Warehouses and small dispatch departments wrap pallets that are too many to do by hand and too scattered, heavy or unsteady to carry to a fixed turntable. They need a self-propelled pallet stretch wrapper. One person leads it to a standing load and fixes the film, and it then drives round the load by itself, laying film from bottom to top. People walk nearby, so touching it must not hurt them. Packaging dealers sell it from a catalogue, so it must suit mixed loads without being set up for each site.

It works indoors on dry, level concrete at 5 to 40 °C, and must follow EN 415-6. The maker is a general machinery builder with machining, printing, moulding, sheet, welding and coating shops, and the usual outside suppliers of castings, forgings, extrusions, rubber, springs, electronics and drives.

| Need | Target or limit |
|---|---|
| Output | 300 a year |
| Load footprint | from 800 × 600 mm |
| Load height | up to 1,900 mm; film down to 100 mm above the floor |
| Free floor round the load | 1,800 mm |
| Film roll | 500 mm wide, 76 mm core, up to 250 mm across, 20 kg |
| Film stretched before it is laid | to at least 2.5 times its length |
| Travel on a straight, film at any height | at least 50 m/min |
| Film up and down | at least 4 m/min |
| Supply and drive power | 24 V on board, 950 W in all |
| Running time | one 8-hour shift of wrapping |
| Recharge | within 12 hours, 230 V socket |
| Size, steering straight, ready to wrap | 2,000 long, 1,450 wide, 2,700 high (mm) |
| Mass without film | 550 kg |
| Floor sills, led by hand at 45 m/min | 5 mm |
| Force on a person it runs into | 400 N |

The designer's answer:

**What the loads ask for**

Film 500 mm wide must reach from 100 to 1,900 mm. I give the carriage 1,600 mm of travel, which puts the film's edges at 65 and 2,165 mm. I estimate the machine at 430 kg and plan its loads at 470 kg, plus a 20 kg roll.

Four cases size the machine:
- driving steadily while pulling film
- lifting a full roll
- stopping against a person
- one front wheel meeting a sill

For the sill I allow 4 kN at one wheel. That is 3.5 times a quarter of the weight (470 × 9.81 / 4 = 1,150 N).

**Following a load of any shape**

A scanner with powered steering would need a fourth motor, and traction, lift and film already use 400 + 350 + 200 = 950 W. A spring-loaded feeler wheel needs no power and follows whatever stands there. It sits on an arm 765 mm from the kingpin, and arm, front axle and tiller bracket turn as one body.

The wheelbase is 740 mm and the steering turns 60° each way. The turning centre lies 740 / tan 60° = 427 mm from the middle, only 47 mm outside the body. A 900 mm wheelbase would balance better and still fit the length limit, but it would move that centre out to 520 mm and widen the sweep. I keep 740 mm and bolt 39 kg of steel plates on the nose, so the steered wheels stay loaded against the mast and carriage behind the drive axle.

With the wheels straight, the spring pulls 259 N on an 80 mm lever. That is 21 N·m, or 27 N at the feeler. At full lock toward the load it falls to 112 N × 33 mm = 3.7 N·m, so tight corners need a trial. A rubber buffer takes the arm's swing when the tiller is let go.

**Driving and stopping**

Rolling resistance at 3% is 490 × 9.81 × 0.03 = 144 N, and the film adds up to about 45 N. The transaxle gives 31 N·m at 110 mm radius, or 282 N. One bought unit brings motor, differential, brake and encoders, and two split saddles clamp its axle tubes.

The brake gives 84 N·m a wheel, or 1,527 N together. From 70 m/min the machine runs 58 mm in the 50 ms before the brake bites, then 218 mm: about 276 mm in all if the tyres grip. A rigid bumper with a foam face can't give that much. I use a hoop of 1.5 mm spring strip standing about 600 mm ahead of the guards, with safety edges that trip at a touch.

The hoop should give 290 mm below 400 N. On a poorer floor the stop from 70 m/min is estimated at 306 mm, and the last part would then depend on the tiller folding back. Speed is therefore held to 60 m/min, with the carriage raised or lowered, and lower in bends. Lowered, that floor then gives 50 + 248 × (60/70)² = 232 mm. Raised, I estimate 258 mm there and 294 mm at a friction of 0.4, where the tiller must still fold, so the trial must include such a floor.

**Leading it by hand**

The tiller hinges low on the steered yoke. A spring on two links lifts it: 374 N × 33 mm = 12 N·m when upright. The links stop there, so beyond upright the tiller folds back freely. Its buttons work only when it is lowered, and wrapping runs only when it is upright.

**Lifting the film two metres**

A Tr 24 × 5 screw would have to turn at 800 rpm for 4 m/min. About 1.9 m long between simple bearings, it would whirl near 620 rpm. A Tr 36 × 6 screw would run clear of that, but weigh about 13 kg. A closed 08B chain weighs under 3 kg.

Carriage and roll weigh about 88 kg, or 863 N. The worm reducer's 65 N·m at the sprocket's 34.6 mm radius gives 1,880 N, and 22.5 rpm gives 4.9 m/min. Jammed at the drive's 3,200 N peak, the carriage would put 6.4 kN on the top sprocket's axle, close to yield. The lift driver's current limit is therefore set to 2,400 N, which puts 4.8 kN there and is still 2.8 times the load. The worm holds the load. If the chain parts, a spring throws two pawls into racks of 40 mm pitch. The blow they take has still to be worked out and proved by a drop test.

The mast is 205 × 190 mm, folded from 4 mm S235 in two halves. A bought square tube would need a 2 m slot cut out of it and its tracks fed in from the ends; halves lie open for welding. Nylon rollers run in two channels. With the carriage's weight some 230 mm behind the chain's pull, the two axles 272 mm apart each see about 730 N. Acetal sliders take the side load and are shimmed to the welded mast.

A channel closes the rear opening between the trolley's arms. Adjustable strips leave an 8 mm slot each side.

**Stretching the film**

Braking the roll alone stretches film unevenly as the roll shrinks. Two 70 mm rollers geared 20:60 stretch it to three times its length at any roll size. The fast one runs at 337 rpm, or 74 m/min, enough for 60 m/min of travel.

A latched gate carries three idle rollers and wraps the film round both driven ones. A sprung dancer turns a cam before an analogue sensor, which sets the feed. Idle rollers are 520 mm long, 20 more than the film. Guards leave the film 6 mm slots.

**Making 300 a year**

- Chassis, mast, carriage and covers are laser-cut, folded and welded where needed, and powder-coated. Bearing holes are bored and bush holes reamed before coating.
- Shafts are turned from bar, leaving bright bar untouched where its size serves. The front axle is 35 mm S235. At the cheeks, 4 kN × 102 mm gives 97 MPa; 20 mm throughout would give 520 MPa and bend. The step down to the 20 mm bearing seats governs: 4 kN × 22 mm gives 112 MPa, under half of S235's 235 MPa.
- Hood and panel housing are vacuum-formed ABS, which asks for 3° of draft and rounded edges. The rear housing is folded 2 mm sheet.
- Batteries, charger, gearmotors, bearings, chain, belts, wheels, switches and most controls are bought.

**Power and cables**

Two 12 V, 110 Ah blocks lie low, ahead of the drive axle. A 15 A charger needs 7.3 hours at full current, plus the taper. Motor drivers, PLC, safety relay, contactors and fuses stand on one plate in the rear housing.

The carriage's four cables climb a conduit, pass an energy chain inside the mast and leave through a flat duct in the trolley's arm. The tiller buttons' cable runs inside the tube. A safety relay drops two contactors in series and alone feeds both brakes.

**Assembly and service**

Chassis first, then transaxle, steering, tiller, counterweights and bumper. The mast is built lying flat: lift drive, trolley and head go in, and the chain is joined through the open slot before the cover closes it. It is then bolted down. Controls and rear housing follow, then the carriage, built on a bench and bolted to the trolley through its gate opening. Batteries, side covers and hood come last.

With hood and clamp off, each battery is lifted clear of the deck, moved 40 mm forward from under the rear housing and lifted out. For slinging, two eyes on the deck take 115 kg each and a third in the mast cap takes 240 kg. At 8 mm the cap would reach about 190 MPa, too near S235's 235 MPa for a hanging load. It is 12 mm thick, which gives 190 × (8/12)² = 84 MPa, and the eye's thread still fills 8.5 mm of the nut welded beneath. The cap needs a proof lift.

**Check against the brief**

| Target | Verdict |
|---|---|
| 300 a year | processes suit it; not costed |
| Footprint 800 × 600 | to be tested |
| Film 100 to 1,900 mm | met: 75 to 2,155 between the limit switches |
| Free floor 1,800 mm | to be tested; estimated 1,580 at most |
| Film roll | met; a 250 mm roll clears the frame by 5 mm |
| Stretch 2.5 times | met: 3 |
| Travel 50 m/min | met: 60, raised or lowered |
| Lift 4 m/min | met: 4.9 |
| 24 V, 950 W | met: two 12 V blocks in series; drives 400 + 350 + 200 = 950 W |
| 8 hours | missed in steady wrapping: 80% of 2.64 kWh, as lead-acid should keep a fifth, allows 264 W on average, but controls take 96 W and driving 189 W at the wheels, or 285 W before motor losses, film and lift. This calls for larger, heavier blocks, for a larger tray and deck opening to take them, and for a charger that still fills them within 12 hours, unless the buyer confirms long enough pauses, which is still to be asked; a shift trial must follow either way |
| Recharge 12 h | to be tested |
| Size | met: 1,788 × 1,253 × 2,424, within 2,000 × 1,450 × 2,700; 1,290 at the feeler's widest swing |
| Mass 550 kg | met on estimate: 430, planned at 470 |
| 5 mm sill | to be tested |
| 400 N on a person | missed at the rigid right guard and the side just behind it: stopping in a curve at a friction of 0.4, the nose runs 253 mm and the guard swings 253 × 717 / 1,510 = 120 mm inward. Both need a sprung cover with a safety edge, giving over 120 mm below 400 N and still clearing the load and the feeler wheel; ahead, to be tested |
| Temperature, EN 415-6 | to be tested |

One more weak spot: the steering spring is weak at full lock. Before release I must work out the torque the wheels need there, and move the spring's anchor if 3.7 N·m falls short.

The model that follows doesn't have the guard's sprung cover. Its spring and shape have still to be worked out, as at full lock the feeler wheel comes within 765 × sin 48° − 125 − 380 = 64 mm of the side. I hold back the release for this cover and, unless the buyer confirms long enough pauses, for the larger batteries, which aren't in the model yet either.

design.py (build123d, millimetres) builds the pieces and their assembly, and ends with product, the parts list, where each made piece names the folder of its shop programs. Its other words: bodies: what moves as one, the first standing still; joins: how the copies of a body hold; joints: a tree, each at 0 in the pose drawn; stops: copies that meet at the end of a range; couples: gears, screws, belts and cables; followers: pushed along until they touch; rolls: how it runs on the floor; springs: their two ends; cables: drawn only; order: each copy with the way it comes from, and how far; show: about six seconds of the product at work; along: threaded on before the wire is fixed; bends: pressed aside as the other moves; carries: the load of its use; yearly: how many are made in a year; spec: the ratings, loads, sizes and flows of such a product; drives: what moves each axis; tools: tool points with their payload. Part 1 of 5:

FILE: design.py
"""Self-propelled pallet stretch wrapper. x runs rearward from the rear axle, y toward the load, z up from the floor."""
import functools
import math

from build123d import *


UP, DOWN, LEFT, RIGHT, FORE, AFT = (0, 0, 1), (0, 0, -1), (0, -1, 0), (0, 1, 0), (-1, 0, 0), (1, 0, 0)
SIDES = (-1, 1)
CUT = Mode.SUBTRACT
PITCH = {3: 0.5, 4: 0.7, 5: 0.8, 6: 1.0, 8: 1.25, 10: 1.5, 12: 1.75}
CLEAR = {3: 3.4, 4: 4.5, 5: 5.5, 6: 6.6, 8: 9, 10: 11, 12: 13.5}


def sin(angle):
    return math.sin(math.radians(angle))


def cos(angle):
    return math.cos(math.radians(angle))


def tan(angle):
    return math.tan(math.radians(angle))


def polar(radius, angle, centre=(0, 0)):
    return centre[0] + radius * cos(angle), centre[1] + radius * sin(angle)


def swung(point, angle):
    return polar(math.hypot(*point), math.degrees(math.atan2(point[1], point[0])) + angle)


def grid(xs, ys):
    return [(x, y) for x in xs for y in ys]


# ---------------------------------------------------------------- chassis
HALF = 380  # half the body's width
FRONT_X, SEAM_X, REAR_X = -550, -205, 135
SKIRT_Z, TAIL_Z, DECK_Z = 15, 58, 235
DECK_T, FLOOR_T, FRONT_T, CROSS_T, WALL_T, COVER_T = 10, 12, 10, 8, 6, 2
WALL_Y = HALF - COVER_T - WALL_T
UNDER_Z = DECK_Z - DECK_T
MID_X = -180  # wall between battery well and axle bay
FLOOR_Z = SKIRT_Z + FLOOR_T
WHEEL_D, WHEEL_W, WHEEL_Y, ARCH_R = 220, 70, 312, 117
AXLE_Z = WHEEL_D / 2
AXLE_TUBE, HANGER_Y, HANGER_T, HANGER_W, SADDLE_X, SADDLE_H = 50, 250, 20, 104, 38, 55
HUB_L, WHEEL_KEY = 59, (6, 45)
TRACTION_AT = (-105, 20)  # motor axis from the axle
COVER_END = -152
COVER_SCREWS = {-1: grid((-536, -166), (29, 220)), 1: [(-536, 29), (-166, 29), (-536, 166), (-166, 220)]}
INLET_AT, INLET_D = (-335, 120), 26  # charging inlet
INLET_SCREWS = [polar(17.5, angle, INLET_AT) for angle in (0, 180)]
ARM_GAP_X, ARM_GAP_Y, ARM_GAP_Z = -360, 180, 180  # the feeler arm swings into the right corner
RIB_Y = -310
BATTERY, BATTERY_X, BATTERY_Y = (330, 175, 220), -360, 90.5  # 12 V 110 Ah blocks, 6 apart
TRAY_T, TRAY_PLAY, TIE_Y, POLE_X, POLE_Y = 2, 4, 196, 135, 45
BATTERY_Z = FLOOR_Z + TRAY_T
BATTERY_TOP = BATTERY_Z + BATTERY[2]
CHARGER_AT, CHARGER_FEET = (-420, -262), grid((-105, 105), (-30, 30))
GROMMET_D, EYELET_D = 36, 12.5
EARTH_AT = (-330, -297)  # the chassis' own earth screw
CLINCH = {4: (5.4, 7.9, 2), 5: (6.4, 8.7, 2), 8: (10.5, 12.7, 5.5)}  # self-clinching nuts: hole, body, height
DECK_WAYS = [(-260, -290), (-260, 290), (-145, 322)]  # cable ways
TILLER_WAY, ENCODER_WAY = (-812, -50), (-145, -322)
LIFTING_EYES, LASHING, LASHING_D = grid((BATTERY_X,), (-292, 292)), grid((-180, 180), (100,)), 40  # eyes under the hood, lashing holes in the rear wall
RELEASE_AT = (285, 180)  # the traction brake's hand release, in the rear wall
WEIGHT_T, WEIGHT_PLATES, WEIGHT_X, WEIGHT_Y, WEIGHT_R = 20, 3, -572, (85, 275), 350  # two stacks balance the mast and carriage
WEIGHT_BOLTS = [(-770, 130), (-610, 230)]
WEIGHT_TIES = [(x, s * y) for s in SIDES for x, y in WEIGHT_BOLTS]

# ---------------------------------------------------------------- hood and rear housing
BODY_Z, TOP_Z, TOP_HALF = 236, 630, 262
DRAFT, FALL, BEVEL = 3, 14, 34  # lean of the sides, fall of the hood's top, slope of its shoulders
NOSE_X, CROWN_X, CREASE_R = -878, -816, 20
HOOD_T = 2.8  # as drawn from 6 mm sheet
GRIP_RUN, GRIP_W, GRIP_L = 50, 32, 400
SLOPE = math.degrees(math.atan(tan(BEVEL) / cos(FALL)))
SHOULDER_Z = (TOP_Z - (HALF - TOP_HALF + BODY_Z * tan(DRAFT)) * tan(SLOPE)) / (1 - tan(DRAFT) * tan(SLOPE))
CHAMFER_X, CHAMFER_Z = 82, 580
BODY_SCREW_Z, BODY_SCREW_X, HOOD_FIX_X, HOUSING_FIX_X = 252, 105, -368, -34
KEY_AT = (-150, 480)  # key switch in the back
STAY_X, STAY_HALF, STAY_H = -136, 80, 36
BRACKET_T = 5

# ---------------------------------------------------------------- guards and bumper
GUARD_X, GUARD_Z, GUARD_W, GUARD_T = -717, 175, 80, 3
GUARD_L = FRONT_X - GUARD_X
ROD_Y, ROD_Z, GUARD_BOLTS, BUMPER_SWITCH_Z = 335, 71, (38, 140), 105
BUSH_BORE, BUSH_D, BUSH_L, BUSH_FLANGE, BUSH_T = 16.2, 20, 7, 28, 4  # one bush for bumper, gate and dancer
BUMP, BUMP_STOP = 12, 5.3  # the rods' travel, and the bolt head that ends it
PAD_X, PAD_T = GUARD_X - BUMP_STOP - BUMP, 6
PAD_SCREWS = (28, 114)
HOOP_X, HOOP_R, HOOP_TOE, BAND_T, BAND_Z, TRIM_T, TRIM_H = -936, 393, 6, 1.5, (15, 127), 14, 21
COLLAR_W = 12
CLIP_X, CLIP_Y, CLIP_REACH, CLIP_T = GUARD_X + 18, 315, 11, 1.5  # a bolt in each guard's top holds the lead of a bumper edge
BUMPER_SPRING = (1.6, 21, 26, 240)  # wire, outside, coils, free length
BUMPER_FITTED = GUARD_L - 2 * GUARD_T - 2 * BUSH_T - COLLAR_W

# ---------------------------------------------------------------- steering, feeler and tiller
KING_X, LOCK = -740, 60
KING_D, KING_Z, CONE_Z, LEVER_Z, LEVER_T, KING_FLAT = 50, 109, (226, 298), 315, 10, 12.5
HEAD_PCD, LEVER_R, LEVER_W, LEVER_ANGLE = 94, 80, 30, 145
STEER_PIN, STEER_ANCHOR, STEER_SPRING_Z = polar(LEVER_R, LEVER_ANGLE, (KING_X, 0)), (-610, 300), 352
STEER_SPRING = (4, 36, 36, 214)
STEER_FITTED = math.dist(STEER_PIN, STEER_ANCHOR) + 10.2 + STEER_SPRING[0]
TAIL_HALF, TAIL_R, SWITCH_STEP, SENSING = 26, 95, 20, 2  # three switches see the lever's tail to 6 degrees of steering, two to 26 and one to 46
FRONT_D, FRONT_W, FRONT_Y = 180, 50, 135
FRONT_AXLE_D, FRONT_SHOULDER = 35, 5  # the axle steps down to a short shoulder at each inner bearing
CHEEK_T, CHEEK_Z = 8, (60, 135)
HINGE = (-920, 88)
TWIN_BORE, TWIN_REACH, YOKE_CLIPS, DECK_CLIP = 8.2, 13, [(-812, 85), (-781, 165)], (-660, -59)  # clips for the tiller's two cables, and their bolts
TILLER_D, TILLER_WALL, TILLER_FOOT, TILLER_X, TILLER_BEND, TILLER_R = 35, 2, (-38, -3), -1242, 43.5, 480
TILLER_RANGE, LUG_T, LUG_R, LUG_STOP_R, LUG_PIN, YOKE_PIN = (-34, 26), 5, 44, 32, (6, 33), (135, 28)  # from the hinge
TOOTH_R, TOOTH_W, LINK_Y, THRUST_T = 58, 6, 12, 2  # a switch sees the lug's tooth while the tiller stands upright
TILLER_SPRING = (4, 23, 21, 122)  # 13 N m upright and 21 fully down, against 7 and 12 of weight
TILLER_FITTED = math.dist(LUG_PIN, YOKE_PIN) + 10.2 + TILLER_SPRING[0]
POD_D, POD_WALL, POD_Z = 63.5, 3, (836, 930)
TILLER_RUN = (HINGE[0] + TILLER_FOOT[0] - TILLER_X) / sin(TILLER_BEND)
TILLER_FEEDS = (TILLER_RUN - TILLER_R * tan(TILLER_BEND / 2), POD_Z[0] - HINGE[1] - TILLER_FOOT[1] - TILLER_RUN * cos(TILLER_BEND) - TILLER_R * tan(TILLER_BEND / 2))
LOOP_D, LOOP_WALL, LOOP_Z, LOOP_R, LOOP_LEG, LOOP_RISE = 20, 1.5, 722, 40, 30, 120
LOOP_BACK = LOOP_LEG + LOOP_RISE * cos(45) - (POD_D - TILLER_D) / 2
BUTTON_Y = 13
FEELER_R, FEELER_ANGLE, ARM_W, ARM_Z = 765, 108, 30, 201
FEELER = polar(FEELER_R, FEELER_ANGLE, (KING_X, 0))
STOP_D, STOP_R, STOP_Z = 24, 90, 190  # two pins under the deck meet the feeler arm
STOP_ANGLE = LOCK + math.degrees(math.asin((STOP_D + ARM_W) / 2 / STOP_R))
STOPS = [polar(STOP_R, FEELER_ANGLE + s * STOP_ANGLE, (KING_X, 0)) for s in SIDES]
CUSHION_D, CUSHION_H, CUSHION_R, CUSHION_GIVE = 40, 40, 420, 18  # a rubber buffer meets the arm so far before the pin toward which the spring swings it
CUSHION_LUG, CUSHION_ANGLE = (50, 10), FEELER_ANGLE - LOCK  # its lug's width and thickness
CUSHION_AT = polar(ARM_W / 2 + CUSHION_H - CUSHION_GIVE + CUSHION_LUG[1] / 2, CUSHION_ANGLE - 90, polar(CUSHION_R, CUSHION_ANGLE, (KING_X, 0)))  # the lug's middle
FEELER_D, FEELER_W, FEELER_Z, FEELER_DROP = 250, 70, 135, 65
SLEEVE_D, SLEEVE_H, POST_TOP, POST_SEAT = 40, 44, 422, 58
POST_Z = FEELER_Z - POST_SEAT / 2
POST_SLOT = (ARM_Z - POST_Z - 3, ARM_Z - POST_Z + FEELER_DROP + 3)

# ---------------------------------------------------------------- mast and lift
MAST_X, MAST_HALF, MAST_TOP = (-53, 152), 95, 2279
MAST_T, FOOT_T, CAP_T, SLOT_HALF = 4, 10, 12, 38  # lips and racks stand 3 from the trolley's arms, for a weldment within 2 a side
MAST_Z, CAP_Z = DECK_Z + FOOT_T, MAST_TOP - CAP_T
MAST_H, INNER_Y = CAP_Z - MAST_Z, MAST_HALF - MAST_T
MAST_MID, SLOT_PLAY, LIP_W, LIP_SET = (MAST_Z + CAP_Z) / 2, 1.5, 36, 2  # a strip on each lip is set, 2 either way, to leave a slot of 8
LIP_SCREWS = grid((62,), [490 * k for k in range(-2, 3)])  # from the mast's middle
MAST_EYE = (-33, 0)  # takes the third lifting eye
FOOT_BOLTS = grid((-78,), (-60, 60)) + grid((-78, 114), (-120, 120))
CAP_SCREWS, JACK_Y, JACK_FLAT = grid((-28, 34), (-79, 79)), 55, 7
TRACK_X, TRACK = 110, (60, 30, 4)
CHAIN_PITCH, TEETH, LINKS, CHAIN_H, CHAIN_X, DRIVE_Z = 12.7, 17, 312, 11.8, 38, 330  # 08B-1
CHAIN_R = CHAIN_PITCH / 2 / sin(180 / TEETH)
CHAIN_SPAN = (LINKS - TEETH) / 2 * CHAIN_PITCH
IDLER_Z = DRIVE_Z + CHAIN_SPAN
WORM_W, WORM_BORE_L, WORM_X, WORM_SPIGOT, WORM_PCD = 85, 92, -50, 70, 85  # NMRV 050 reducer: four M8 round a spigot
ADAPTER_T, ADAPTER_BOLTS, HATCH, FLANGE_BOLTS = 8, [(25, 72), (25, -70), (-60, -70)], 80, 37.5  # from the lift shaft; the sprocket passes the hatch
WORM_Y = MAST_HALF + ADAPTER_T
WORM_ENDS = [WORM_Y + (WORM_W + s * WORM_BORE_L) / 2 for s in SIDES]
SHAFT_Y = (-MAST_HALF - 27, WORM_ENDS[1] - 0.5)
SHAFT_KEYS = [(-3, 22), (WORM_ENDS[0] + 16, 60)]  # start and length; DIN 6885, 8 x 7
WAY_X, WAY_Z = -15, 420
TRUNKING_X, TRUNKING_W, TRUNKING_Z = -37, 16, (570, 2100)  # keeps the wires to the mast's head from the chain
CONDUIT_D, CONDUIT_WALL, CONDUIT_Y, CONDUIT_Z = 25, 1.5, 26, (480, 1300)  # leads the carriage's cables up to the energy chain
CONDUIT_X, CABLE_BUSH_D = MAST_X[0] + MAST_T + CONDUIT_D / 2, CONDUIT_D - 2 * CONDUIT_WALL
DRAG_H, DRAG_W, DRAG_R, DRAG_Y, DRAG_END, DRAG_SCREWS = 15, 27, 48, 63, 40, (-11, 11)  # energy chain and its end brackets
DRAG_X, DRAG_Z, DRAG_LOOP_Z = (-37, -37 + 2 * DRAG_R), (1300, 985), 695  # its fixed end, then the moving one; it keeps its loop with the upper buffer crushed
LIFT = (-485, 1115)
TROLLEY_AXLES, TROLLEY_Z, TROLLEY_Y, TROLLEY_T = (805, 1077), (785, 1080), 30, 5  # inside the mast
TROLLEY_HALF, RAMP = TROLLEY_Y + TROLLEY_T, (24, 30)  # the arms' ends slope in the slots and push a fingertip out
BUFFER_H = TROLLEY_AXLES[0] + LIFT[0] - 10 - MAST_Z
ROLLER_Y, SHIM_T, SLIDER_PLAY = 66, 2, 0.5  # inner face of a guide roller's bearing; each slider has 0 to 4 of shims
CHAIN_HALF, K2_H, K2_T, K2_L = 7.3, 8.9, 1.6, 23.2  # ISO 606 K2 attachment: its platform above the pitch line, plate and length
ANCHOR_X, ANCHOR_Z, ANCHOR_H = CHAIN_X + CHAIN_R + K2_H, 900, 50
ANCHOR_SCREWS = grid((-CHAIN_PITCH, CHAIN_PITCH), [k * CHAIN_PITCH for k in (-1.5, -0.5, 0.5, 1.5)])
CATCH_AT, CATCH_T, CATCH_Y, CATCH_SWING = (TRACK_X, 950), 8, TROLLEY_HALF + 2, 9  # fall arrest
CATCH_TUBE_D, CATCH_BORE, CATCH_FLOAT = 26, 20, 0.5
PAWL_TIP, CATCH_NOSE, CATCH_POST = (12, -100), (-37, -8), (-18, -115)  # from its pivot
ANCHOR_FACE, ANCHOR_TOP = ANCHOR_X - CATCH_AT[0], ANCHOR_Z + ANCHOR_H / 2 - CATCH_AT[1]
CATCH_SPRING = (1.8, 13, 32, 80)  # 3 N m, against 22 from the carriage's weight on the chain
CATCH_FITTED = math.dist(CATCH_NOSE, CATCH_POST) + 6.2 + CATCH_SPRING[0]
RACK_T, RACK_Y, RACK_X, RACK_PITCH, RACK_TEETH = 6, SLOT_HALF, (126, 138, MAST_X[1] - MAST_T), 40, 44  # tips, roots and back
LIMIT_X, LIMIT_Y, STRIP_SCREW, STRIP_DEEP = 72, -46, 141, 25
LIMIT_H = BUFFER_H + 14  # the switches see the trolley's axles across 2 mm, 10 mm before the buffers
BEACON_X, BEACON_D, BEACON_H, BEACON_PCD = 40, 88, (57, 88), 60  # screw circle
BEACON_WAY = (BEACON_X, -14)
PANEL_AT, PANEL, PANEL_BEVEL = (54, 1129), (182, 288, 40), 10
PANEL_T, PANEL_GAP = 3, 0.5  # as drawn from 4 mm sheet; its trimmed rim stands just clear of the mast
SCREEN_Y, SCREEN, BUTTONS = 25, (133, 180), [(-35, -101), (37, -101)]
PANEL_SCREW_X, PANEL_SCREW_Z, SCREEN_CLIPS = 35, 15, grid(SIDES, (-55, 55))
SCREEN_HOLE = (SCREEN[0] - 14, SCREEN[1] - 14, 6)

# ---------------------------------------------------------------- film carriage
BACK_X, BACK_T, MOUNT_T, PLATE_T = 206, 5, 10, 8
FRAME_X, FRAME_Y, FRAME_Z, POST_W = (BACK_X + BACK_T, 438), (-100, 220), (530, 1070), 25  # high enough for rollers 20 longer than the film
FRAME_H, SHELF_Z = FRAME_Z[1] - FRAME_Z[0], FRAME_Z[1] + PLATE_T
CORNERS = grid((FRAME_X[0] + POST_W / 2, FRAME_X[1] - POST_W / 2), (FRAME_Y[0] + POST_W / 2, FRAME_Y[1] - POST_W / 2))
LID_X, LID_H, LID_T, LID_SCREW_Z = (207, 444), 50, 1.5, 13
MOUNT_BOLTS, CARRIAGE_WAY = grid((-50, 50), (808, 1060)), (52, 1033)
FLEX_D, FLEX_PITCH, DUCT_X, DUCT_H, DUCT_WALL = 3.8, 4.5, (120, 162), 20, 0.5  # the carriage's four cables pass the mast's slot in a flat tube
WINDOW_X, CLEAT_X, CLEAT_H, CLEAT_SCREWS = (102, 184), 93, 7, (-16, 16)
BOX_Y, BOX_Z, BOX_H, BOX_SCREWS = (40, 140), (950, 1050), 44, (938, 1062)  # junction box
STRETCH, STRETCH_D, STRETCH_TUBE, BOSS_PCD, BOSS_HOLE = [(345, -5), (345, 105)], 70, 60, 50, 40  # slow and fast roller
FILM_MOTOR, MOTOR_PCD = (256, 0), 52
PULLEY_Z, PULLEY_W, BELT_W, PULLEYS = SHELF_Z + 8, 18, 15, {"motor": 36, "driven": 32, "fast": 20, "slow": 60}  # HTD 5M
THROW, JOCKEY_R = 3, 16  # each belt is tensioned from its back by two 6002 bearings on an eccentric
JOCKEYS = [((280, 70), 50, PULLEY_Z), ((370, 60), 90, PULLEY_Z + PULLEY_W)]  # centre, way of the throw, underside
JOCKEY_SCREWS = [polar(-THROW, way, centre) for centre, way, _ in JOCKEYS]
ROLLER_KEY = (PULLEY_Z + 2, 32)
PULLEY_CLIP_Z = PULLEY_Z + 2 * PULLEY_W + 0.3  # the keyed pulleys have end room under their clip
GATE_AT, GATE_T, GATE_OPEN, GATE_STOP = (345, 205), 4, 70, (35, 5)
GATE_IDLERS, GATE_SWITCH, LATCH_AT = [(325, -61), (325, 50), (322, 164)], (412, 0), (-48, 1000)
SPINE_W, SPINE_Y = 50, 22  # a square tube keeps the gate from twisting, and fingers from the second nip
NIP_X, NIP_Y, NIP_T, NIP_WAY = 304, (-61, 152), 3, (228, 960)  # two guards leave the film a slot of 6 at the first and the last idle roller
IDLER_D, NIP_GAP = 30, 4  # a third, on the gate, stands so near the last idle roller's free side
IDLER_L, IDLER_GAP = FRAME_H - 2 * (BUSH_T + GATE_T) - 1, 1.5
IDLER_Z0 = FRAME_Z[0] + BUSH_T + GATE_T
DANCER_AT, DANCER_L, DANCER_ANGLE, DANCER_SWING = (250, 178), 100, 85, 30
DANCER_TIP = polar(DANCER_L, DANCER_ANGLE, DANCER_AT)
CAM_Z, CAM_T, CAM_R, CAM_FLAT, CAM_SENSOR_X = SHELF_Z + 8, 6, 30, 4.5, 283
CAM_STOP, STOP_RIM = (35, 25), (12, 20)  # radius and angle of the pin that ends the swing of dancer and cam, and how far the arm reaches past it
DANCER_PINS, DANCER_SPRING_Z = [(DANCER_AT[0], DANCER_AT[1] - CAM_R), (325, DANCER_AT[1] - CAM_R)], CAM_Z + 15
DANCER_SPRING = (2, 15, 20, 70)  # 15 to 26 N at the roller, 18 to 45 N in the film
DANCER_FITTED = math.dist(*DANCER_PINS) + 6.2 + DANCER_SPRING[0]
SHELF_WAY, EYE_Z = (226, 90), (1023, 1048)
EDGE_W, EDGE_H, EDGE_WAY = 16, 16, (224, 130)  # a safety edge runs all round under the carriage
DANCER_LOBE = [(FRAME_X[0], FRAME_Y[1]), (235, 305), (320, 305), (385, FRAME_Y[1])]
ROLL_AT, ROLL_D, FILM_W, FILM_Z = (307, -230), 170, 500, 550
CORE_BORE, CORE_D, CORE_Z = 76, 92, (540, 1056)  # 3 inch film core
TONGUE_R, TONGUE_ROOT, SPINDLE_D, SPINDLE_TOP = 35, 100, 25, 1072
PLUG_FLANGE, PLUG_SEAT, PLUG_CONE = 4, 20, 45
TOOLING_HOLE = (ROLL_AT[0], FRAME_Y[0] + 15)  # holds the bottom plate on the mill

# ---------------------------------------------------------------- control plate
BOARD_X, BOARD_HALF, BOARD_TOP, BOARD_T = -103, 300, 560, 4
PLATE_FEET = grid((BOARD_X - 20,), (-270, -100, 100, 270))
PLATE_WAYS = [(-150, WAY_Z), (272, WAY_Z), (CONDUIT_Y, WAY_Z)]
RAIL_Z, RAIL_SCREWS = 500, (-270, 0, 270)
RAIL_GEAR = {"PLC": (-208, 150, 90, 68), "Safety relay": (-91, 68, 100, 68), "Control fuse": (-42, 18, 80, 60), "Charger fuse": (-20, 18, 80, 60),
             "Stabiliser": (35, 55, 90, 68), "Terminal block": (165, 180, 50, 45)}  # middle, width, height, depth
PLATE_GEAR = {"Traction driver": (245, 325, 90, 110, 50), "Lift driver": (145, 325, 90, 110, 40), "Film driver": (50, 325, 80, 110, 40),
              "Second contactor": (-18, 345, 45, 70, 65), "Contactor": (-68, 345, 45, 70, 65), "Main fuse": (-113, 330, 36, 100, 35), "Isolating plug": (-159, 320, 44, 70, 25)}  # y, z, width, height, depth
PCB_AT, PCB, PCB_HOLES, PCB_LIFT = (-238, 335), (100, 90, 1.6), grid((-45, 45), (-40, 40)), 10


# ================================================================ features
def at(x, y, z, way=UP, across=None):
    """A place whose z axis points along way."""
    return Location(Plane((x, y, z), x_dir=across or ((0, 1, 0) if abs(way[0]) > 0.5 and not way[1] else (1, 0, 0) if not way[0] else UP), z_dir=way))


def rect(x0, x1, y0, y1, r=0, mode=Mode.ADD):
    with Locations(((x0 + x1) / 2, (y0 + y1) / 2)):
        RectangleRounded(abs(x1 - x0), abs(y1 - y0), r, mode=mode) if r else Rectangle(abs(x1 - x0), abs(y1 - y0), mode=mode)


def discs(d, *points, mode=Mode.ADD):
    with Locations(*points):
        Circle(d / 2, mode=mode)


def holes(d, *points):
    discs(d, *points, mode=CUT)


def outline(*points, mode=Mode.ADD):
    turn = sum(a[0] * b[1] - a[1] * b[0] for a, b in zip(points, [*points[1:], points[0]]))
    Polygon(*(points if turn > 0 else points[::-1]), align=None, mode=mode)


def slot(a, b, width, mode=Mode.ADD):
    with Locations(((a[0] + b[0]) / 2, (a[1] + b[1]) / 2)):
        SlotCenterToCenter(math.dist(a, b), width, rotation=math.degrees(math.atan2(b[1] - a[1], b[0] - a[0])), mode=mode)


def sector(radius, start, end):
    """A slice of a disc about the origin."""
    a, m, b = (polar(radius, angle) for angle in (start, (start + end) / 2, end))
    add(Face(Wire([Edge.make_line((0, 0), a), Edge.make_three_point_arc(a, m, b), Edge.make_line(b, (0, 0))])))


def stop_slot(centre, radius, start, end, pin):
    """A curved slot whose ends meet a pin of that size."""
    spare = math.degrees(0.2 / radius)
    SlotArc(Edge.make_three_point_arc(*(polar(radius, a, centre) for a in (start + spare, (start + end) / 2, end - spare))), pin + 0.4, mode=CUT)


def block(x0, x1, y0, y1, z0, z1, mode=Mode.ADD):
    with Locations(((x0 + x1) / 2, (y0 + y1) / 2, (z0 + z1) / 2)):
        Box(abs(x1 - x0), abs(y1 - y0), abs(z1 - z0), mode=mode)


def rod(d, length, *starts, way=UP, mode=Mode.ADD):
    with Locations(*(at(*start, way) for start in starts or [(0, 0, 0)])):
        Cylinder(d / 2, length, align=(Align.CENTER, Align.CENTER, Align.MIN), mode=mode)


def bore(d, length, *starts, way=UP):
    rod(d, length, *starts, way=way, mode=CUT)


def tapped(d, depth, *starts, way=UP):
    """A blind thread, with its tap drill three pitches deeper."""
    bore(d, depth, *starts, way=way)
    bore(round(d - PITCH[d] + 0.001, 1), depth + 3 * PITCH[d], *starts, way=way)


def keyway(width, depth, radius, start, length):
    """A round-ended keyway on the +y side of a shaft along z."""
    seat = Plane((0, radius - depth, start + length / 2), x_dir=UP, z_dir=RIGHT)
    extrude(seat * ribbon((-length / 2 + width / 2, 0), 0, [length - width], width, round_ends=True), depth + 1, dir=RIGHT, mode=CUT)


def profile(outside, inside=(), z=0, c=0.5):
    """Half section of a turned piece, both ends chamfered. Each list holds (diameter, z where it ends), from z upward."""
    def side(steps, way):
        points = [p for (d, top), low in zip(steps, [z, *(s[1] for s in steps)]) for p in ((d / 2, low), (d / 2, top))]
        (r0, z0), (r1, z1) = points[0], points[-1]
        return [(r0 - way * c, z0), (r0, z0 + c), *points[1:-1], (r1, z1 - c), (r1 - way * c, z1)] if c else points
    points = side(outside, 1) + (side(inside, -1)[::-1] if inside else [(0, outside[-1][1]), (0, z)])
    return Face(Wire.make_polygon([(r, 0, h) for r, h in points]))


def ribbon(start, heading, moves, t, round_ends=False):
    """A band of thickness t along a centre line of straights (length) and bends (angle, radius)."""
    here, edges = Vector(*start), []
    across = lambda angle, s: Vector(*polar(s * t / 2, angle + 90))
    def end(way):
        a, b = here + across(heading, 1), here + across(heading, -1)
        return Edge.make_three_point_arc(a, here + Vector(*polar(way * t / 2, heading)), b) if round_ends else Edge.make_line(a, b)
    edges.append(end(-1))
    for move in moves:
        if isinstance(move, tuple):
            angle, radius = move[0], math.copysign(move[1], move[0])
            centre = here + Vector(*polar(radius, heading + 90))
            spots = [(centre + Vector(*polar(radius, heading - 90 + f * angle)), heading + f * angle) for f in (0, 0.5, 1)]
            edges += [Edge.make_three_point_arc(*(p + across(h, s) for p, h in spots)) for s in SIDES]
            here, heading = spots[-1]
        else:
            there = here + Vector(*polar(move, heading))
            edges += [Edge.make_line(here + across(heading, s), there + across(heading, s)) for s in SIDES]
            here = there
    face = Face(Wire([*edges, end(1)]))
    return face if face.normal_at().Z > 0 else -face


def folded(points, t, r=None):
    """Section of a folded sheet through the corners of its middle line; r is the inside radius, one thickness unless given."""
    radius, legs = (r or t) + t / 2, list(zip(points, points[1:]))
    headings = [math.degrees(math.atan2(b[1] - a[1], b[0] - a[0])) for a, b in legs]
    turns = [0, *((b - a + 180) % 360 - 180 for a, b in zip(headings, headings[1:])), 0]
    moves = []
    for leg, before, after in zip(legs, turns, turns[1:]):
        moves += [math.dist(*leg) - radius * (tan(abs(before) / 2) + tan(abs(after) / 2)), (after, radius)]
    return ribbon(points[0], headings[0], moves[:-1], t)


def loop_face(a, ra, b, rb):
    """The area inside a belt round two circles."""
    way = math.degrees(math.atan2(b[1] - a[1], b[0] - a[0]))
    side = math.degrees(math.acos((ra - rb) / math.dist(a, b)))
    pa, pb = [polar(ra, way + k, a) for k in (side, 180, -side)], [polar(rb, way + k, b) for k in (-side, 0, side)]
    return Face(Wire([Edge.make_three_point_arc(*pa), Edge.make_line(pa[2], pb[0]), Edge.make_three_point_arc(*pb), Edge.make_line(pb[2], pa[0])]))


def belt_face(wheels):
    """The area inside a belt that runs anticlockwise round (centre, radius); a negative radius presses on its back."""
    runs = [math.degrees(math.atan2(b[1] - a[1], b[0] - a[0]) - math.asin((rb - ra) / math.dist(a, b))) for (a, ra), (b, rb) in zip(wheels, [*wheels[1:], wheels[0]])]
    wraps = [(after - before) % 360 - 360 * (r < 0) for (_, r), before, after in zip(wheels, [runs[-1], *runs], runs)]
    arcs = [[polar(r, run - 90 - f * wrap, centre) for f in (1, 0.5, 0)] for (centre, r), run, wrap in zip(wheels, runs, wraps)]
    return Face(Wire([e for a, b in zip(arcs, [*arcs[1:], arcs[0]]) for e in (Edge.make_three_point_arc(*a), Edge.make_line(a[2], b[0]))]))


def turned(outside, inside=(), z=0, c=0.5):
    with BuildPart() as part:
        revolve(profile(outside, inside, z, c), Axis.Z)
    return part.part


def sawn(d, length, wall=0):
    """A length of round bar or tube."""
    with BuildPart() as part:
        rod(d, length)
        if wall:
            bore(d - 2 * wall, length)
    return part.part


def switch_lug(width, switch_z):
    """Stands on its edge and is tapped M12 x 1 for a switch."""
    with BuildPart() as lug:
        with BuildSketch():
            rect(-width / 2, width / 2, 0, switch_z + 13)
            holes(12, (0, switch_z))
        extrude(amount=5)
    return lug.part


def leaning_bracket(t, foot, high, hole, screw_x, screw_z):
    """Its leaning outer face passes through the origin."""
    with BuildPart() as bracket:
        extrude(Plane.YZ * folded([(-foot, t / 2), *((-z * tan(DRAFT) - t / 2 / cos(DRAFT), z) for z in (t / 2, high))], t), screw_x + 15, both=True)
        bore(hole, t + 1, *((s * screw_x, -screw_z * tan(DRAFT), screw_z) for s in SIDES), way=(0, -cos(DRAFT), -sin(DRAFT)))
    return bracket.part


def side_y(z):
    """Half the body's width at that height."""
    return HALF - (z - BODY_Z) * tan(DRAFT)


def circle_of(count, pcd, centre=(0, 0), first=0):
    return [polar(pcd / 2, first + k * 360 / count, centre) for k in range(count)]


def gear_screws(y, z, width, height, depth):
    return [(y, z + s * (height / 2 + 7)) for s in SIDES]


# ================================================================ chassis
def make_deck():
    with BuildPart() as deck:
        with BuildSketch():
            rect(NOSE_X + HALF, REAR_X, -WALL_Y, WALL_Y)
            discs(2 * WALL_Y, (NOSE_X + HALF, 0))
            rect(BATTERY_X - 174, BATTERY_X + 174, -TIE_Y - 18, TIE_Y + 18, 10, CUT)  # battery well
            holes(70.4, (KING_X, 0))
            holes(8, *circle_of(4, HEAD_PCD, (KING_X, 0)))
            holes(STOP_D + 0.3, *STOPS, STEER_ANCHOR)
            with Locations(CUSHION_AT):
                Rectangle(*(size + 0.3 for size in CUSHION_LUG), rotation=CUSHION_ANGLE, mode=CUT)
            holes(10, *FOOT_BOLTS, *WEIGHT_TIES)
            holes(5, EARTH_AT)
            holes(6, *PLATE_FEET)
            holes(12, *LIFTING_EYES)
            holes(CLEAR[6], DECK_CLIP)
            holes(GROMMET_D, *DECK_WAYS, TILLER_WAY, ENCODER_WAY)
            holes(14, *((CHARGER_AT[0] + x, CHARGER_AT[1] + y) for x, y in CHARGER_FEET))  # driver's way to the charger screws
        extrude(amount=DECK_T)
    return deck.part


def side_wall(side):
    with BuildPart() as wall:
        with BuildSketch():
            outline((FRONT_X, SKIRT_Z), (-78, SKIRT_Z), (-78, TAIL_Z), (REAR_X, TAIL_Z), (REAR_X, DECK_Z), (FRONT_X, DECK_Z))
            holes(2 * ARCH_R, (0, AXLE_Z))
            rect(FRONT_X + 32, MID_X - 10, 45, 200 if side < 0 else ARM_GAP_Z - 25, 12, CUT)  # service window
            if side > 0:
                rect(FRONT_X - 20, ARM_GAP_X, ARM_GAP_Z, DECK_Z + 20, 8, CUT)
            holes(6, *COVER_SCREWS[side])
        extrude(amount=WALL_T)
    return wall.part


def make_left_wall():
    return side_wall(-1)


def make_right_wall():
    return side_wall(1)


def side_cover(side):
    with BuildPart() as cover:
        with BuildSketch():
            rect(FRONT_X + 1, COVER_END, SKIRT_Z, DECK_Z, 2)
            holes(CLEAR[6], *COVER_SCREWS[side])
            if side > 0:
                rect(FRONT_X - 20, ARM_GAP_X, ARM_GAP_Z, DECK_Z + 20, 8, CUT)
            else:
                holes(INLET_D + 0.4, INLET_AT)
                holes(CLEAR[3], *INLET_SCREWS)
        extrude(amount=COVER_T)
    return cover.part


def make_left_cover():
    return side_cover(-1)


def make_right_cover():
    return side_cover(1)


def make_front_wall():
    with BuildPart() as wall:
        with BuildSketch():
            rect(-WALL_Y, WALL_Y, SKIRT_Z, UNDER_Z)
            rect(ARM_GAP_Y, HALF + 20, ARM_GAP_Z, DECK_Z + 20, 8, CUT)
            holes(8, *grid((-ROD_Y, ROD_Y), GUARD_BOLTS))
            holes(BUSH_D + 2, *grid((-ROD_Y, ROD_Y), (ROD_Z,)))
            holes(16, *grid((-ROD_Y, ROD_Y), (BUMPER_SWITCH_Z,)))
        extrude(amount=FRONT_T)
    return wall.part


def make_mid_wall():
    with BuildPart() as wall:
        with BuildSketch():
            rect(-WALL_Y, WALL_Y, SKIRT_Z, UNDER_Z)
        extrude(amount=CROSS_T)
    return wall.part


def make_rear_wall():
    with BuildPart() as wall:
        with BuildSketch():
            rect(-WALL_Y, WALL_Y, TAIL_Z, UNDER_Z)
            holes(12, RELEASE_AT)
            holes(LASHING_D, *LASHING)
        extrude(amount=CROSS_T)
    return wall.part


def make_floor():
    with BuildPart() as floor:
        with BuildSketch():
            rect(FRONT_X + FRONT_T, MID_X, -WALL_Y, WALL_Y)
            holes(8, *grid((BATTERY_X,), (-TIE_Y, TIE_Y)))
            holes(5, *((CHARGER_AT[0] + x, CHARGER_AT[1] + y) for x, y in CHARGER_FEET))
        extrude(amount=FLOOR_T)
    return floor.part


def make_nose_rib():
    with BuildPart() as rib:
        with BuildSketch():
            outline((0, 0), (-150, 0), (-150, -32), (0, -48))
        extrude(amount=WALL_T)
    return rib.part


def make_axle_hanger():
    with BuildPart() as hanger:
        with BuildSketch():
            rect(-HANGER_W / 2, HANGER_W / 2, 0.5, UNDER_Z - AXLE_Z)
            holes(AXLE_TUBE, (0, 0))
        extrude(amount=HANGER_T / 2, both=True)
        tapped(10, 18, *((s * SADDLE_X, 0.5, 0) for s in SIDES), way=RIGHT)
    return hanger.part


def make_saddle_cap():
    with BuildPart() as cap:
        with BuildSketch():
            rect(-HANGER_W / 2, HANGER_W / 2, -SADDLE_H, -0.5)
            holes(AXLE_TUBE, (0, 0))
        extrude(amount=HANGER_T / 2, both=True)
        bore(CLEAR[10], SADDLE_H, *((s * SADDLE_X, 0, 0) for s in SIDES), way=LEFT)
    return cap.part


def make_body_bracket():
    return leaning_bracket(BRACKET_T, 34, 30, 5, BODY_SCREW_X, BODY_SCREW_Z - DECK_Z)


def make_counterweight():
    """With a full roll at the top, the front wheels lift only at 1.5 times the drive's peak pull."""
    with BuildPart() as weight:
        with BuildSketch():
            discs(2 * WEIGHT_R, (NOSE_X + HALF, 0))
            rect(NOSE_X, WEIGHT_X, *WEIGHT_Y, mode=Mode.INTERSECT)
            holes(CLEAR[10], *WEIGHT_BOLTS)
        extrude(amount=WEIGHT_T)
    return weight.part


def make_battery_tray():
    t = TRAY_T
    long, wide = (half + TRAY_PLAY + t / 2 for half in (BATTERY[0] / 2, BATTERY_Y + BATTERY[1] / 2))
    with BuildPart() as tray:
        extrude(Plane.YZ * folded([(-wide, 40), (-wide, t / 2), (wide, t / 2), (wide, 40)], t), long - 8, both=True)
        extrude(Plane.XZ * folded([(-long, 40), (-long, t / 2), (long, t / 2), (long, 40)], t), wide - 8, both=True)
    return tray.part


def make_battery_clamp():
    with BuildPart() as clamp:
        extrude(Plane.XZ * folded([(-20, 22), (-20, 1.5), (20, 1.5), (20, 22)], 3), TIE_Y + 14, both=True)
        bore(CLEAR[8], 3, *((0, s * TIE_Y, 0) for s in SIDES))
    return clamp.part


def make_guard():
    """Symmetric, so that one piece serves both sides. The outer face lies on y = 0."""
    t, half, high = GUARD_T, (GUARD_L - GUARD_T) / 2, GUARD_Z - SKIRT_Z
    with BuildPart() as guard:
        extrude(folded([(-half, GUARD_W), (-half, t / 2), (half, t / 2), (half, GUARD_W)], t), high - 2 * t - 2, dir=UP)
        extrude(Plane.YZ * folded([(t / 2, high / 2), (t / 2, high - t / 2), (GUARD_W, high - t / 2)], t), half - 6, both=True)
        for d, heights in ((CLEAR[8], GUARD_BOLTS), (BUSH_D, [ROD_Z]), (12, [BUMPER_SWITCH_Z])):
            bore(d, GUARD_L, *((-GUARD_L / 2, HALF - ROD_Y, z - SKIRT_Z) for z in heights), way=AFT)
        bore(CLEAR[6], t, *((s * (GUARD_L / 2 + GUARD_X - CLIP_X), HALF - CLIP_Y, high - t) for s in SIDES))
        for s in SIDES:
            for low, top in ((35, 78), (103, 133)):  # relief slots along the bends
                block(s * (GUARD_L / 2 - 2 * t - 0.5), s * GUARD_L, -1, 2 * t + 0.5, low, top, CUT)
    return guard.part


# ================================================================ hood and rear housing
CROWN = Plane((SEAM_X, 0, TOP_Z), x_dir=(cos(FALL), 0, sin(FALL)), z_dir=(-sin(FALL), 0, cos(FALL)))


def nosed(half, centre, end):
    """A plan with a half-round nose."""
    corners = [(centre, -half), (end, -half), (end, half), (centre, half)]
    return Wire([*(Edge.make_line(a, b) for a, b in zip(corners, corners[1:])), Edge.make_three_point_arc(corners[3], (centre - half, 0), corners[0])])


@functools.cache
def hood_body(inset):
    """The hood's outer form, less inset all over; it runs on past the rim and the rear edge."""
    skirt = [Pos(0, 0, z) * nosed(side_y(z) - inset / cos(DRAFT), NOSE_X + HALF, SEAM_X + 60) for z in (BODY_Z - 30, TOP_Z + 60)]
    centre = (CROWN_X - SEAM_X) / cos(FALL) + TOP_HALF
    crown = [CROWN.offset(-drop) * nosed(TOP_HALF + drop / tan(BEVEL) - inset / sin(BEVEL), centre, 300) for drop in (500, inset)]
    with BuildPart() as body:
        add(Solid.make_loft(skirt, ruled=True))
        add(Solid.make_loft(crown, ruled=True), mode=Mode.INTERSECT)
        depth = lambda edge: [-CROWN.to_local_coords(edge @ k).Z for k in (0, 0.5, 1)]
        creases = lambda low, high: [e for e in body.edges() if all(low < d < high for d in depth(e)) and e.center().X < SEAM_X + 50]
        fillet(creases(inset - 0.1, inset + 0.1) + creases(25, 100), CREASE_R - inset)
    return body.part


def make_hood():
    outer, inner = hood_body(0), hood_body(HOOD_T)
    with BuildPart() as hood:
        add(outer)
        block(NOSE_X - 10, SEAM_X - 1, -HALF - 10, HALF + 10, BODY_Z, TOP_Z + 50, Mode.INTERSECT)
        add(inner, mode=CUT)
        with BuildSketch(CROWN):
            rect(-GRIP_RUN - GRIP_W / 2, -GRIP_RUN + GRIP_W / 2, -GRIP_L / 2, GRIP_L / 2, 6)
        extrude(amount=2 * HOOD_T, both=True, mode=CUT)
        for side in SIDES:
            bore(CLEAR[5], 8, *((HOOD_FIX_X + s * BODY_SCREW_X, side * (side_y(BODY_SCREW_Z) + cos(DRAFT)), BODY_SCREW_Z + sin(DRAFT)) for s in SIDES), way=(0, -side * cos(DRAFT), -sin(DRAFT)))
    return hood.part


def housing_corners(inset):
    """Foot, shoulder and top edge of the rear housing's right side, so far inside its skin."""
    shoulder = (90 - DRAFT - SLOPE) / 2
    dy, dz = polar(inset / cos(shoulder), DRAFT + shoulder)
    return [(HALF - inset * cos(DRAFT), BODY_Z - inset * sin(DRAFT)), (side_y(SHOULDER_Z) - dy, SHOULDER_Z - dz), (TOP_HALF - inset * tan(SLOPE / 2), TOP_Z - inset)]


def make_housing():
    right, t = housing_corners(COVER_T / 2), COVER_T
    with BuildPart() as housing:
        extrude(Plane.YZ.offset(SEAM_X) * folded([*right, *((-y, z) for y, z in right[::-1])], t, 4), REAR_X - SEAM_X, dir=AFT)
        block(CHAMFER_X, REAR_X + 1, -TOP_HALF, TOP_HALF, TOP_Z - 10, TOP_Z + 1, CUT)
        block(MAST_X[0] - 2, REAR_X, -MAST_HALF - 2, MAST_HALF + 2, TOP_Z - 10, TOP_Z + 1, CUT)
        for side in SIDES:
            with BuildSketch(Plane((0, side * TOP_HALF, TOP_Z), x_dir=AFT, z_dir=(0, side * sin(SLOPE), cos(SLOPE)))):
                outline((CHAMFER_X, -3 * side), (CHAMFER_X, 2.5 * side), (REAR_X, side * (TOP_Z - CHAMFER_Z) / sin(SLOPE)), (REAR_X + 5, 0), (REAR_X, -3 * side))
            extrude(amount=4, both=True, mode=CUT)
            bore(CLEAR[5], 5, *((HOUSING_FIX_X + s * BODY_SCREW_X, side * (side_y(BODY_SCREW_Z) + cos(DRAFT)), BODY_SCREW_Z + sin(DRAFT)) for s in SIDES), way=(0, -side * cos(DRAFT), -sin(DRAFT)))
        bore(CLINCH[5][0], t, (STAY_X + 28, 0, TOP_Z - t))
    return housing.part


def back_panel(side):
    """Closes the housing beside the mast; its top leans forward under the chamfer."""
    t, (foot, shoulder, top) = COVER_T, housing_corners(COVER_T + 0.1)
    x, knee, head = REAR_X - t / 2, CHAMFER_Z - 1, (CHAMFER_X - 1.5, top[1] - 0.75)
    edge = lambda z: shoulder[0] - (z - shoulder[1]) / tan(SLOPE)
    run = math.dist((x, knee), head)
    with BuildPart() as panel:
        extrude(Plane.XZ.offset(-side * (MAST_HALF + 2)) * folded([(x, BODY_Z), (x, knee), head], t), HALF, dir=(0, side, 0))
        with BuildSketch(Plane.YZ.offset(x)):
            outline(*((side * y, z) for y, z in (foot, (shoulder[0], shoulder[1] - 1), (edge(knee + 2), knee + 1), (edge(knee + 2), knee + 9), (600, knee + 9), (600, foot[1]))))
            if side < 0:
                discs(22.4, KEY_AT)
            for k in range(7):  # vents
                slot((side * 170, 290 + 16 * k), (side * 290, 290 + 16 * k), 6)
        extrude(amount=8, both=True, mode=CUT)
        lean = Vector(head[0] - x, 0, head[1] - knee).normalized()
        with BuildSketch(Plane((x, 0, knee), x_dir=RIGHT, z_dir=Vector(RIGHT).cross(lean))):
            outline(*((side * y, v) for y, v in ((edge(knee + 2), 0), (edge(knee + 2), 1.8), (top[0] - 0.5, run), (top[0], run + 5), (600, run + 5), (600, 0))))
        extrude(amount=3, both=True, mode=CUT)
    return panel.part


def make_left_back():
    return back_panel(-1)


def make_right_back():
    return back_panel(1)


def make_mast_stay():
    reach = STAY_X - MAST_X[0]
    with BuildPart() as stay:
        extrude(Plane.XZ * folded([(reach, 1.5), (-1.5, 1.5), (-1.5, STAY_H)], 3), STAY_HALF, both=True)
        with BuildSketch():
            for s in SIDES:
                outline((reach, s * 8), (-18, s * STAY_HALF), (reach, s * STAY_HALF))
            discs(CLEAR[5], (reach + 28, 0))
        extrude(amount=3, mode=CUT)
        bore(CLEAR[4], 3, *((0, s * 55, STAY_H - 14) for s in SIDES), way=FORE)
    return stay.part


# ================================================================ bumper
def hoop(t, flange):
    """The bumper's plan about the middle of its round; with flange, its ends turn in."""
    tangent, r = polar(HOOP_R, 90 - HOOP_TOE), 5.5 * BAND_T
    end_x = PAD_X - PAD_T - BAND_T / 2 - HOOP_X
    tail = (end_x - tangent[0]) / cos(HOOP_TOE)
    corner_y, back = tangent[1] - tail * sin(HOOP_TOE), r * tan((90 - HOOP_TOE) / 2)
    half = [tail - back, (90 - HOOP_TOE, r), corner_y - back - (ROD_Y - 20)] if flange else [tail - 8]
    start, heading = ((end_x, ROD_Y - 20), 90) if flange else (polar(tail - 8, -HOOP_TOE, tangent), 180 - HOOP_TOE)
    return ribbon(start, heading, [*half[::-1], (180 + 2 * HOOP_TOE, HOOP_R), *half], t)


def make_bumper_band():
    """Spring strip. Its two safety edges trip at a touch from any side, and its slide at 100 N from ahead.
    It then gives 290 mm at under 400 N, and 335 mm once it has folded the tiller back. The speeds that stop within this are listed with the cables."""
    with BuildPart() as band:
        extrude(hoop(BAND_T, True), BAND_Z[1] - BAND_Z[0], dir=UP)
        bore(CLEAR[6], BAND_T, *((PAD_X - PAD_T - HOOP_X, y, z - BAND_Z[0]) for y, z in grid((-ROD_Y - 12, ROD_Y + 12), PAD_SCREWS)), way=FORE)
    return band.part


def make_bumper_pad():
    with BuildPart() as pad:
        with BuildSketch():
            rect(-20, 36, BAND_Z[0] - ROD_Z, BAND_Z[1] - ROD_Z, 3)
            holes(16.3, (0, 0))
            holes(6, *((12, z - ROD_Z) for z in PAD_SCREWS))
        extrude(amount=PAD_T)
    return pad.part


def make_bumper_rod():
    return turned([(16, FRONT_X + 12 - PAD_X + PAD_T - 2)], c=1)


def make_bush():
    return turned([(BUSH_FLANGE, 0), (BUSH_D + 0.09, BUSH_L)], [(BUSH_BORE, BUSH_L)], z=-BUSH_T)


def coil(spring, fitted, pin=0, eye=0):
    """An extension spring hooks round a pin at each end; eye is the hook's opening."""
    wire, outside = spring[:2]
    with BuildPart() as part:
        add(sawn(outside, fitted, wire))
        if pin:
            bore(eye or pin + 0.1, outside, *((0, -outside / 2, z) for z in ((wire + pin + 0.2) / 2, fitted - (wire + pin + 0.2) / 2)), way=RIGHT)
    return part.part


def make_bumper_spring():
    return coil(BUMPER_SPRING, BUMPER_FITTED)

# ================================================================ steering and feeler
def make_kingpin():
    """z as on the machine. The seats take two 32006 cones, the end an M24 x 1.5 lock nut."""
    neck = LEVER_Z + LEVER_T - 0.5
    with BuildPart() as pin:
        revolve(profile([(KING_D, CONE_Z[0] - 4), (38, CONE_Z[0]), (30.02, CONE_Z[0] + 20), (29.98, neck), (21.6, neck + 3), (24, neck + 32)], z=KING_Z, c=1), Axis.Z)
        block(-20, 20, KING_FLAT, 20, LEVER_Z - 0.5, neck, CUT)
    return pin.part


def make_steering_head():
    low, top = CONE_Z[0] + 4 - DECK_Z, CONE_Z[1] + 13 - DECK_Z
    with BuildPart() as head:
        revolve(profile([(70, 0), (112, 10), (72, top)], [(54.96, low + 13), (47, top - 13), (54.96, top)], z=low), Axis.Z)
        bore(CLEAR[8], 10, *((x, y, 0) for x, y in circle_of(4, HEAD_PCD, first=45)))
        bore(6, 16, (0, 37, 36), way=LEFT)  # grease nipple
    return head.part


def make_steering_lever():
    with BuildPart() as lever:
        with BuildSketch():
            slot((0, 0), (LEVER_R, 0), LEVER_W)
            discs(54, (0, 0))
            sector(TAIL_R, -LEVER_ANGLE - TAIL_HALF, TAIL_HALF - LEVER_ANGLE)
            holes(30.2, (0, 0))
            rect(KING_FLAT + 0.1, 18, -10, 10)
            holes(10, (LEVER_R, 0))
        extrude(amount=LEVER_T)
    return lever.part


def make_steering_lug():
    return switch_lug(30, LEVER_Z + LEVER_T / 2 - DECK_Z)


def make_steering_stop():
    return sawn(STOP_D, DECK_Z - STOP_Z)


def make_buffer_lug():
    """About the steering buffer's stud. It stands in a slot of the deck, flush with its top, and is welded there and under the deck along its back."""
    with BuildPart() as lug:
        with BuildSketch():
            rect(-CUSHION_LUG[0] / 2, CUSHION_LUG[0] / 2, -CUSHION_D / 2, DECK_Z - ARM_Z)
            holes(8, (0, 0))
        extrude(amount=CUSHION_LUG[1])
    return lug.part


def make_spring_post():
    high = LEVER_Z + LEVER_T - UNDER_Z
    with BuildPart() as post:
        rod(STOP_D, high)
        tapped(10, 16, (0, 0, high), way=DOWN)
    return post.part


def make_steering_spring():
    return coil(STEER_SPRING, STEER_FITTED, 10)


def make_yoke_cheek():
    """About the front axle."""
    hx, hz = HINGE[0] - KING_X, HINGE[1] - FRONT_D / 2
    low, top = (z - FRONT_D / 2 for z in CHEEK_Z)
    with BuildPart() as cheek:
        with BuildSketch():
            outline((hx, low), (22, low), (35, low + 13), (35, 85), (-50, 85), (-65, top), (hx + 14, top), (hx + 5, hz + 20), (hx, hz + 20))
            discs(40, (hx, hz))
            holes(FRONT_AXLE_D + 0.3, (0, 0))
            holes(12.3, (hx, hz))
            holes(12, (hx + TOOTH_R, hz))
            holes(10.3, (hx + LUG_STOP_R, hz), (hx + YOKE_PIN[0], hz + YOKE_PIN[1]))
            holes(CLEAR[6], *((x - KING_X, z - FRONT_D / 2) for x, z in YOKE_CLIPS))
        extrude(amount=CHEEK_T)
    return cheek.part


def make_yoke_bridge():
    with BuildPart() as bridge:
        with BuildSketch():
            rect(0, 44, -KING_D / 2 - CHEEK_T, KING_D / 2 + CHEEK_T, 2)
        extrude(amount=WALL_T)
    return bridge.part


def make_front_axle():
    end = FRONT_Y + FRONT_W / 2 - 3
    seat = end - FRONT_W + 6
    with BuildPart() as axle:
        revolve(profile([(20, -seat), (25, FRONT_SHOULDER - seat), (FRONT_AXLE_D, seat - FRONT_SHOULDER), (25, seat), (20, end)], z=-end), Axis.Z)
        for s in SIDES:
            tapped(8, 16, (0, 0, s * end), way=(0, 0, -s))
    return axle.part


def make_front_spacer():
    return turned([(25, 20)], [(21, 20)], c=0.3)


def make_feeler_spacer():
    return turned([(22, POST_SEAT - 24)], [(18, POST_SEAT - 24)], c=0.3)


def make_end_washer():
    return turned([(24, 3)], [(8.5, 3)], c=0.3)


def make_feeler_arm():
    """Square tube, coped to the kingpin and to the sleeve."""
    with BuildPart() as arm:
        with BuildSketch(Plane.YZ.offset(18)):
            RectangleRounded(ARM_W, ARM_W, 4)
            RectangleRounded(ARM_W - 6, ARM_W - 6, 1, mode=CUT)
        extrude(amount=FEELER_R - 18 - 11)
        bore(KING_D, 2 * ARM_W, (0, 0, -ARM_W))
        bore(SLEEVE_D, 2 * ARM_W, (FEELER_R, 0, -ARM_W))
    return arm.part


def make_feeler_sleeve():
    with BuildPart() as sleeve:
        revolve(profile([(SLEEVE_D, SLEEVE_H / 2)], [(20, SLEEVE_H / 2)], z=-SLEEVE_H / 2, c=1), Axis.Z)
        bore(8, SLEEVE_D, (0, 0, 0), way=RIGHT)
    return sleeve.part


def make_feeler_post():
    """The clamp screw's point runs in the slot and so ends the travel."""
    with BuildPart() as post:
        revolve(profile([(17, POST_SEAT), (19.9, POST_TOP - POST_Z)]), Axis.Z)
        tapped(8, 16)
        keyway(6.5, 2, 10, POST_SLOT[0], POST_SLOT[1] - POST_SLOT[0])
    return post.part


# ================================================================ tiller
def make_tiller_tube():
    """From its foot, in the xz plane."""
    with BuildPart() as tube:
        with BuildLine(Plane.XZ) as path:
            knee = polar(TILLER_FEEDS[0], 90 + TILLER_BEND)
            Line((0, 0), knee)
            centre = polar(TILLER_R, TILLER_BEND, knee)
            ThreePointArc(knee, polar(TILLER_R, 180 + TILLER_BEND / 2, centre), polar(TILLER_R, 180, centre))
            Line(polar(TILLER_R, 180, centre), (centre[0] - TILLER_R, centre[1] + TILLER_FEEDS[1]))
        with BuildSketch(Plane((0, 0, 0), z_dir=(-sin(TILLER_BEND), 0, cos(TILLER_BEND)))):
            Circle(TILLER_D / 2)
            Circle(TILLER_D / 2 - TILLER_WALL, mode=CUT)
        sweep(path=path.line)
    return tube.part


def make_tiller_loop():
    """Half the handle, from the stem round to the pod."""
    rise = polar(LOOP_R, -45, (LOOP_LEG, LOOP_R))
    turn = polar(LOOP_RISE, 45, rise)
    centre = polar(LOOP_R, 135, turn)
    with BuildPart() as loop:
        with BuildLine() as path:
            Line((0, 0), (LOOP_LEG, 0))
            ThreePointArc((LOOP_LEG, 0), polar(LOOP_R, -67.5, (LOOP_LEG, LOOP_R)), rise)
            Line(rise, turn)
            ThreePointArc(turn, polar(LOOP_R, 22.5, centre), polar(LOOP_R, 90, centre))
            Line(polar(LOOP_R, 90, centre), (centre[0] - LOOP_BACK, centre[1] + LOOP_R))
        with BuildSketch(Plane.YZ):
            Circle(LOOP_D / 2)
            Circle(LOOP_D / 2 - LOOP_WALL, mode=CUT)
        sweep(path=path.line)
    return loop.part
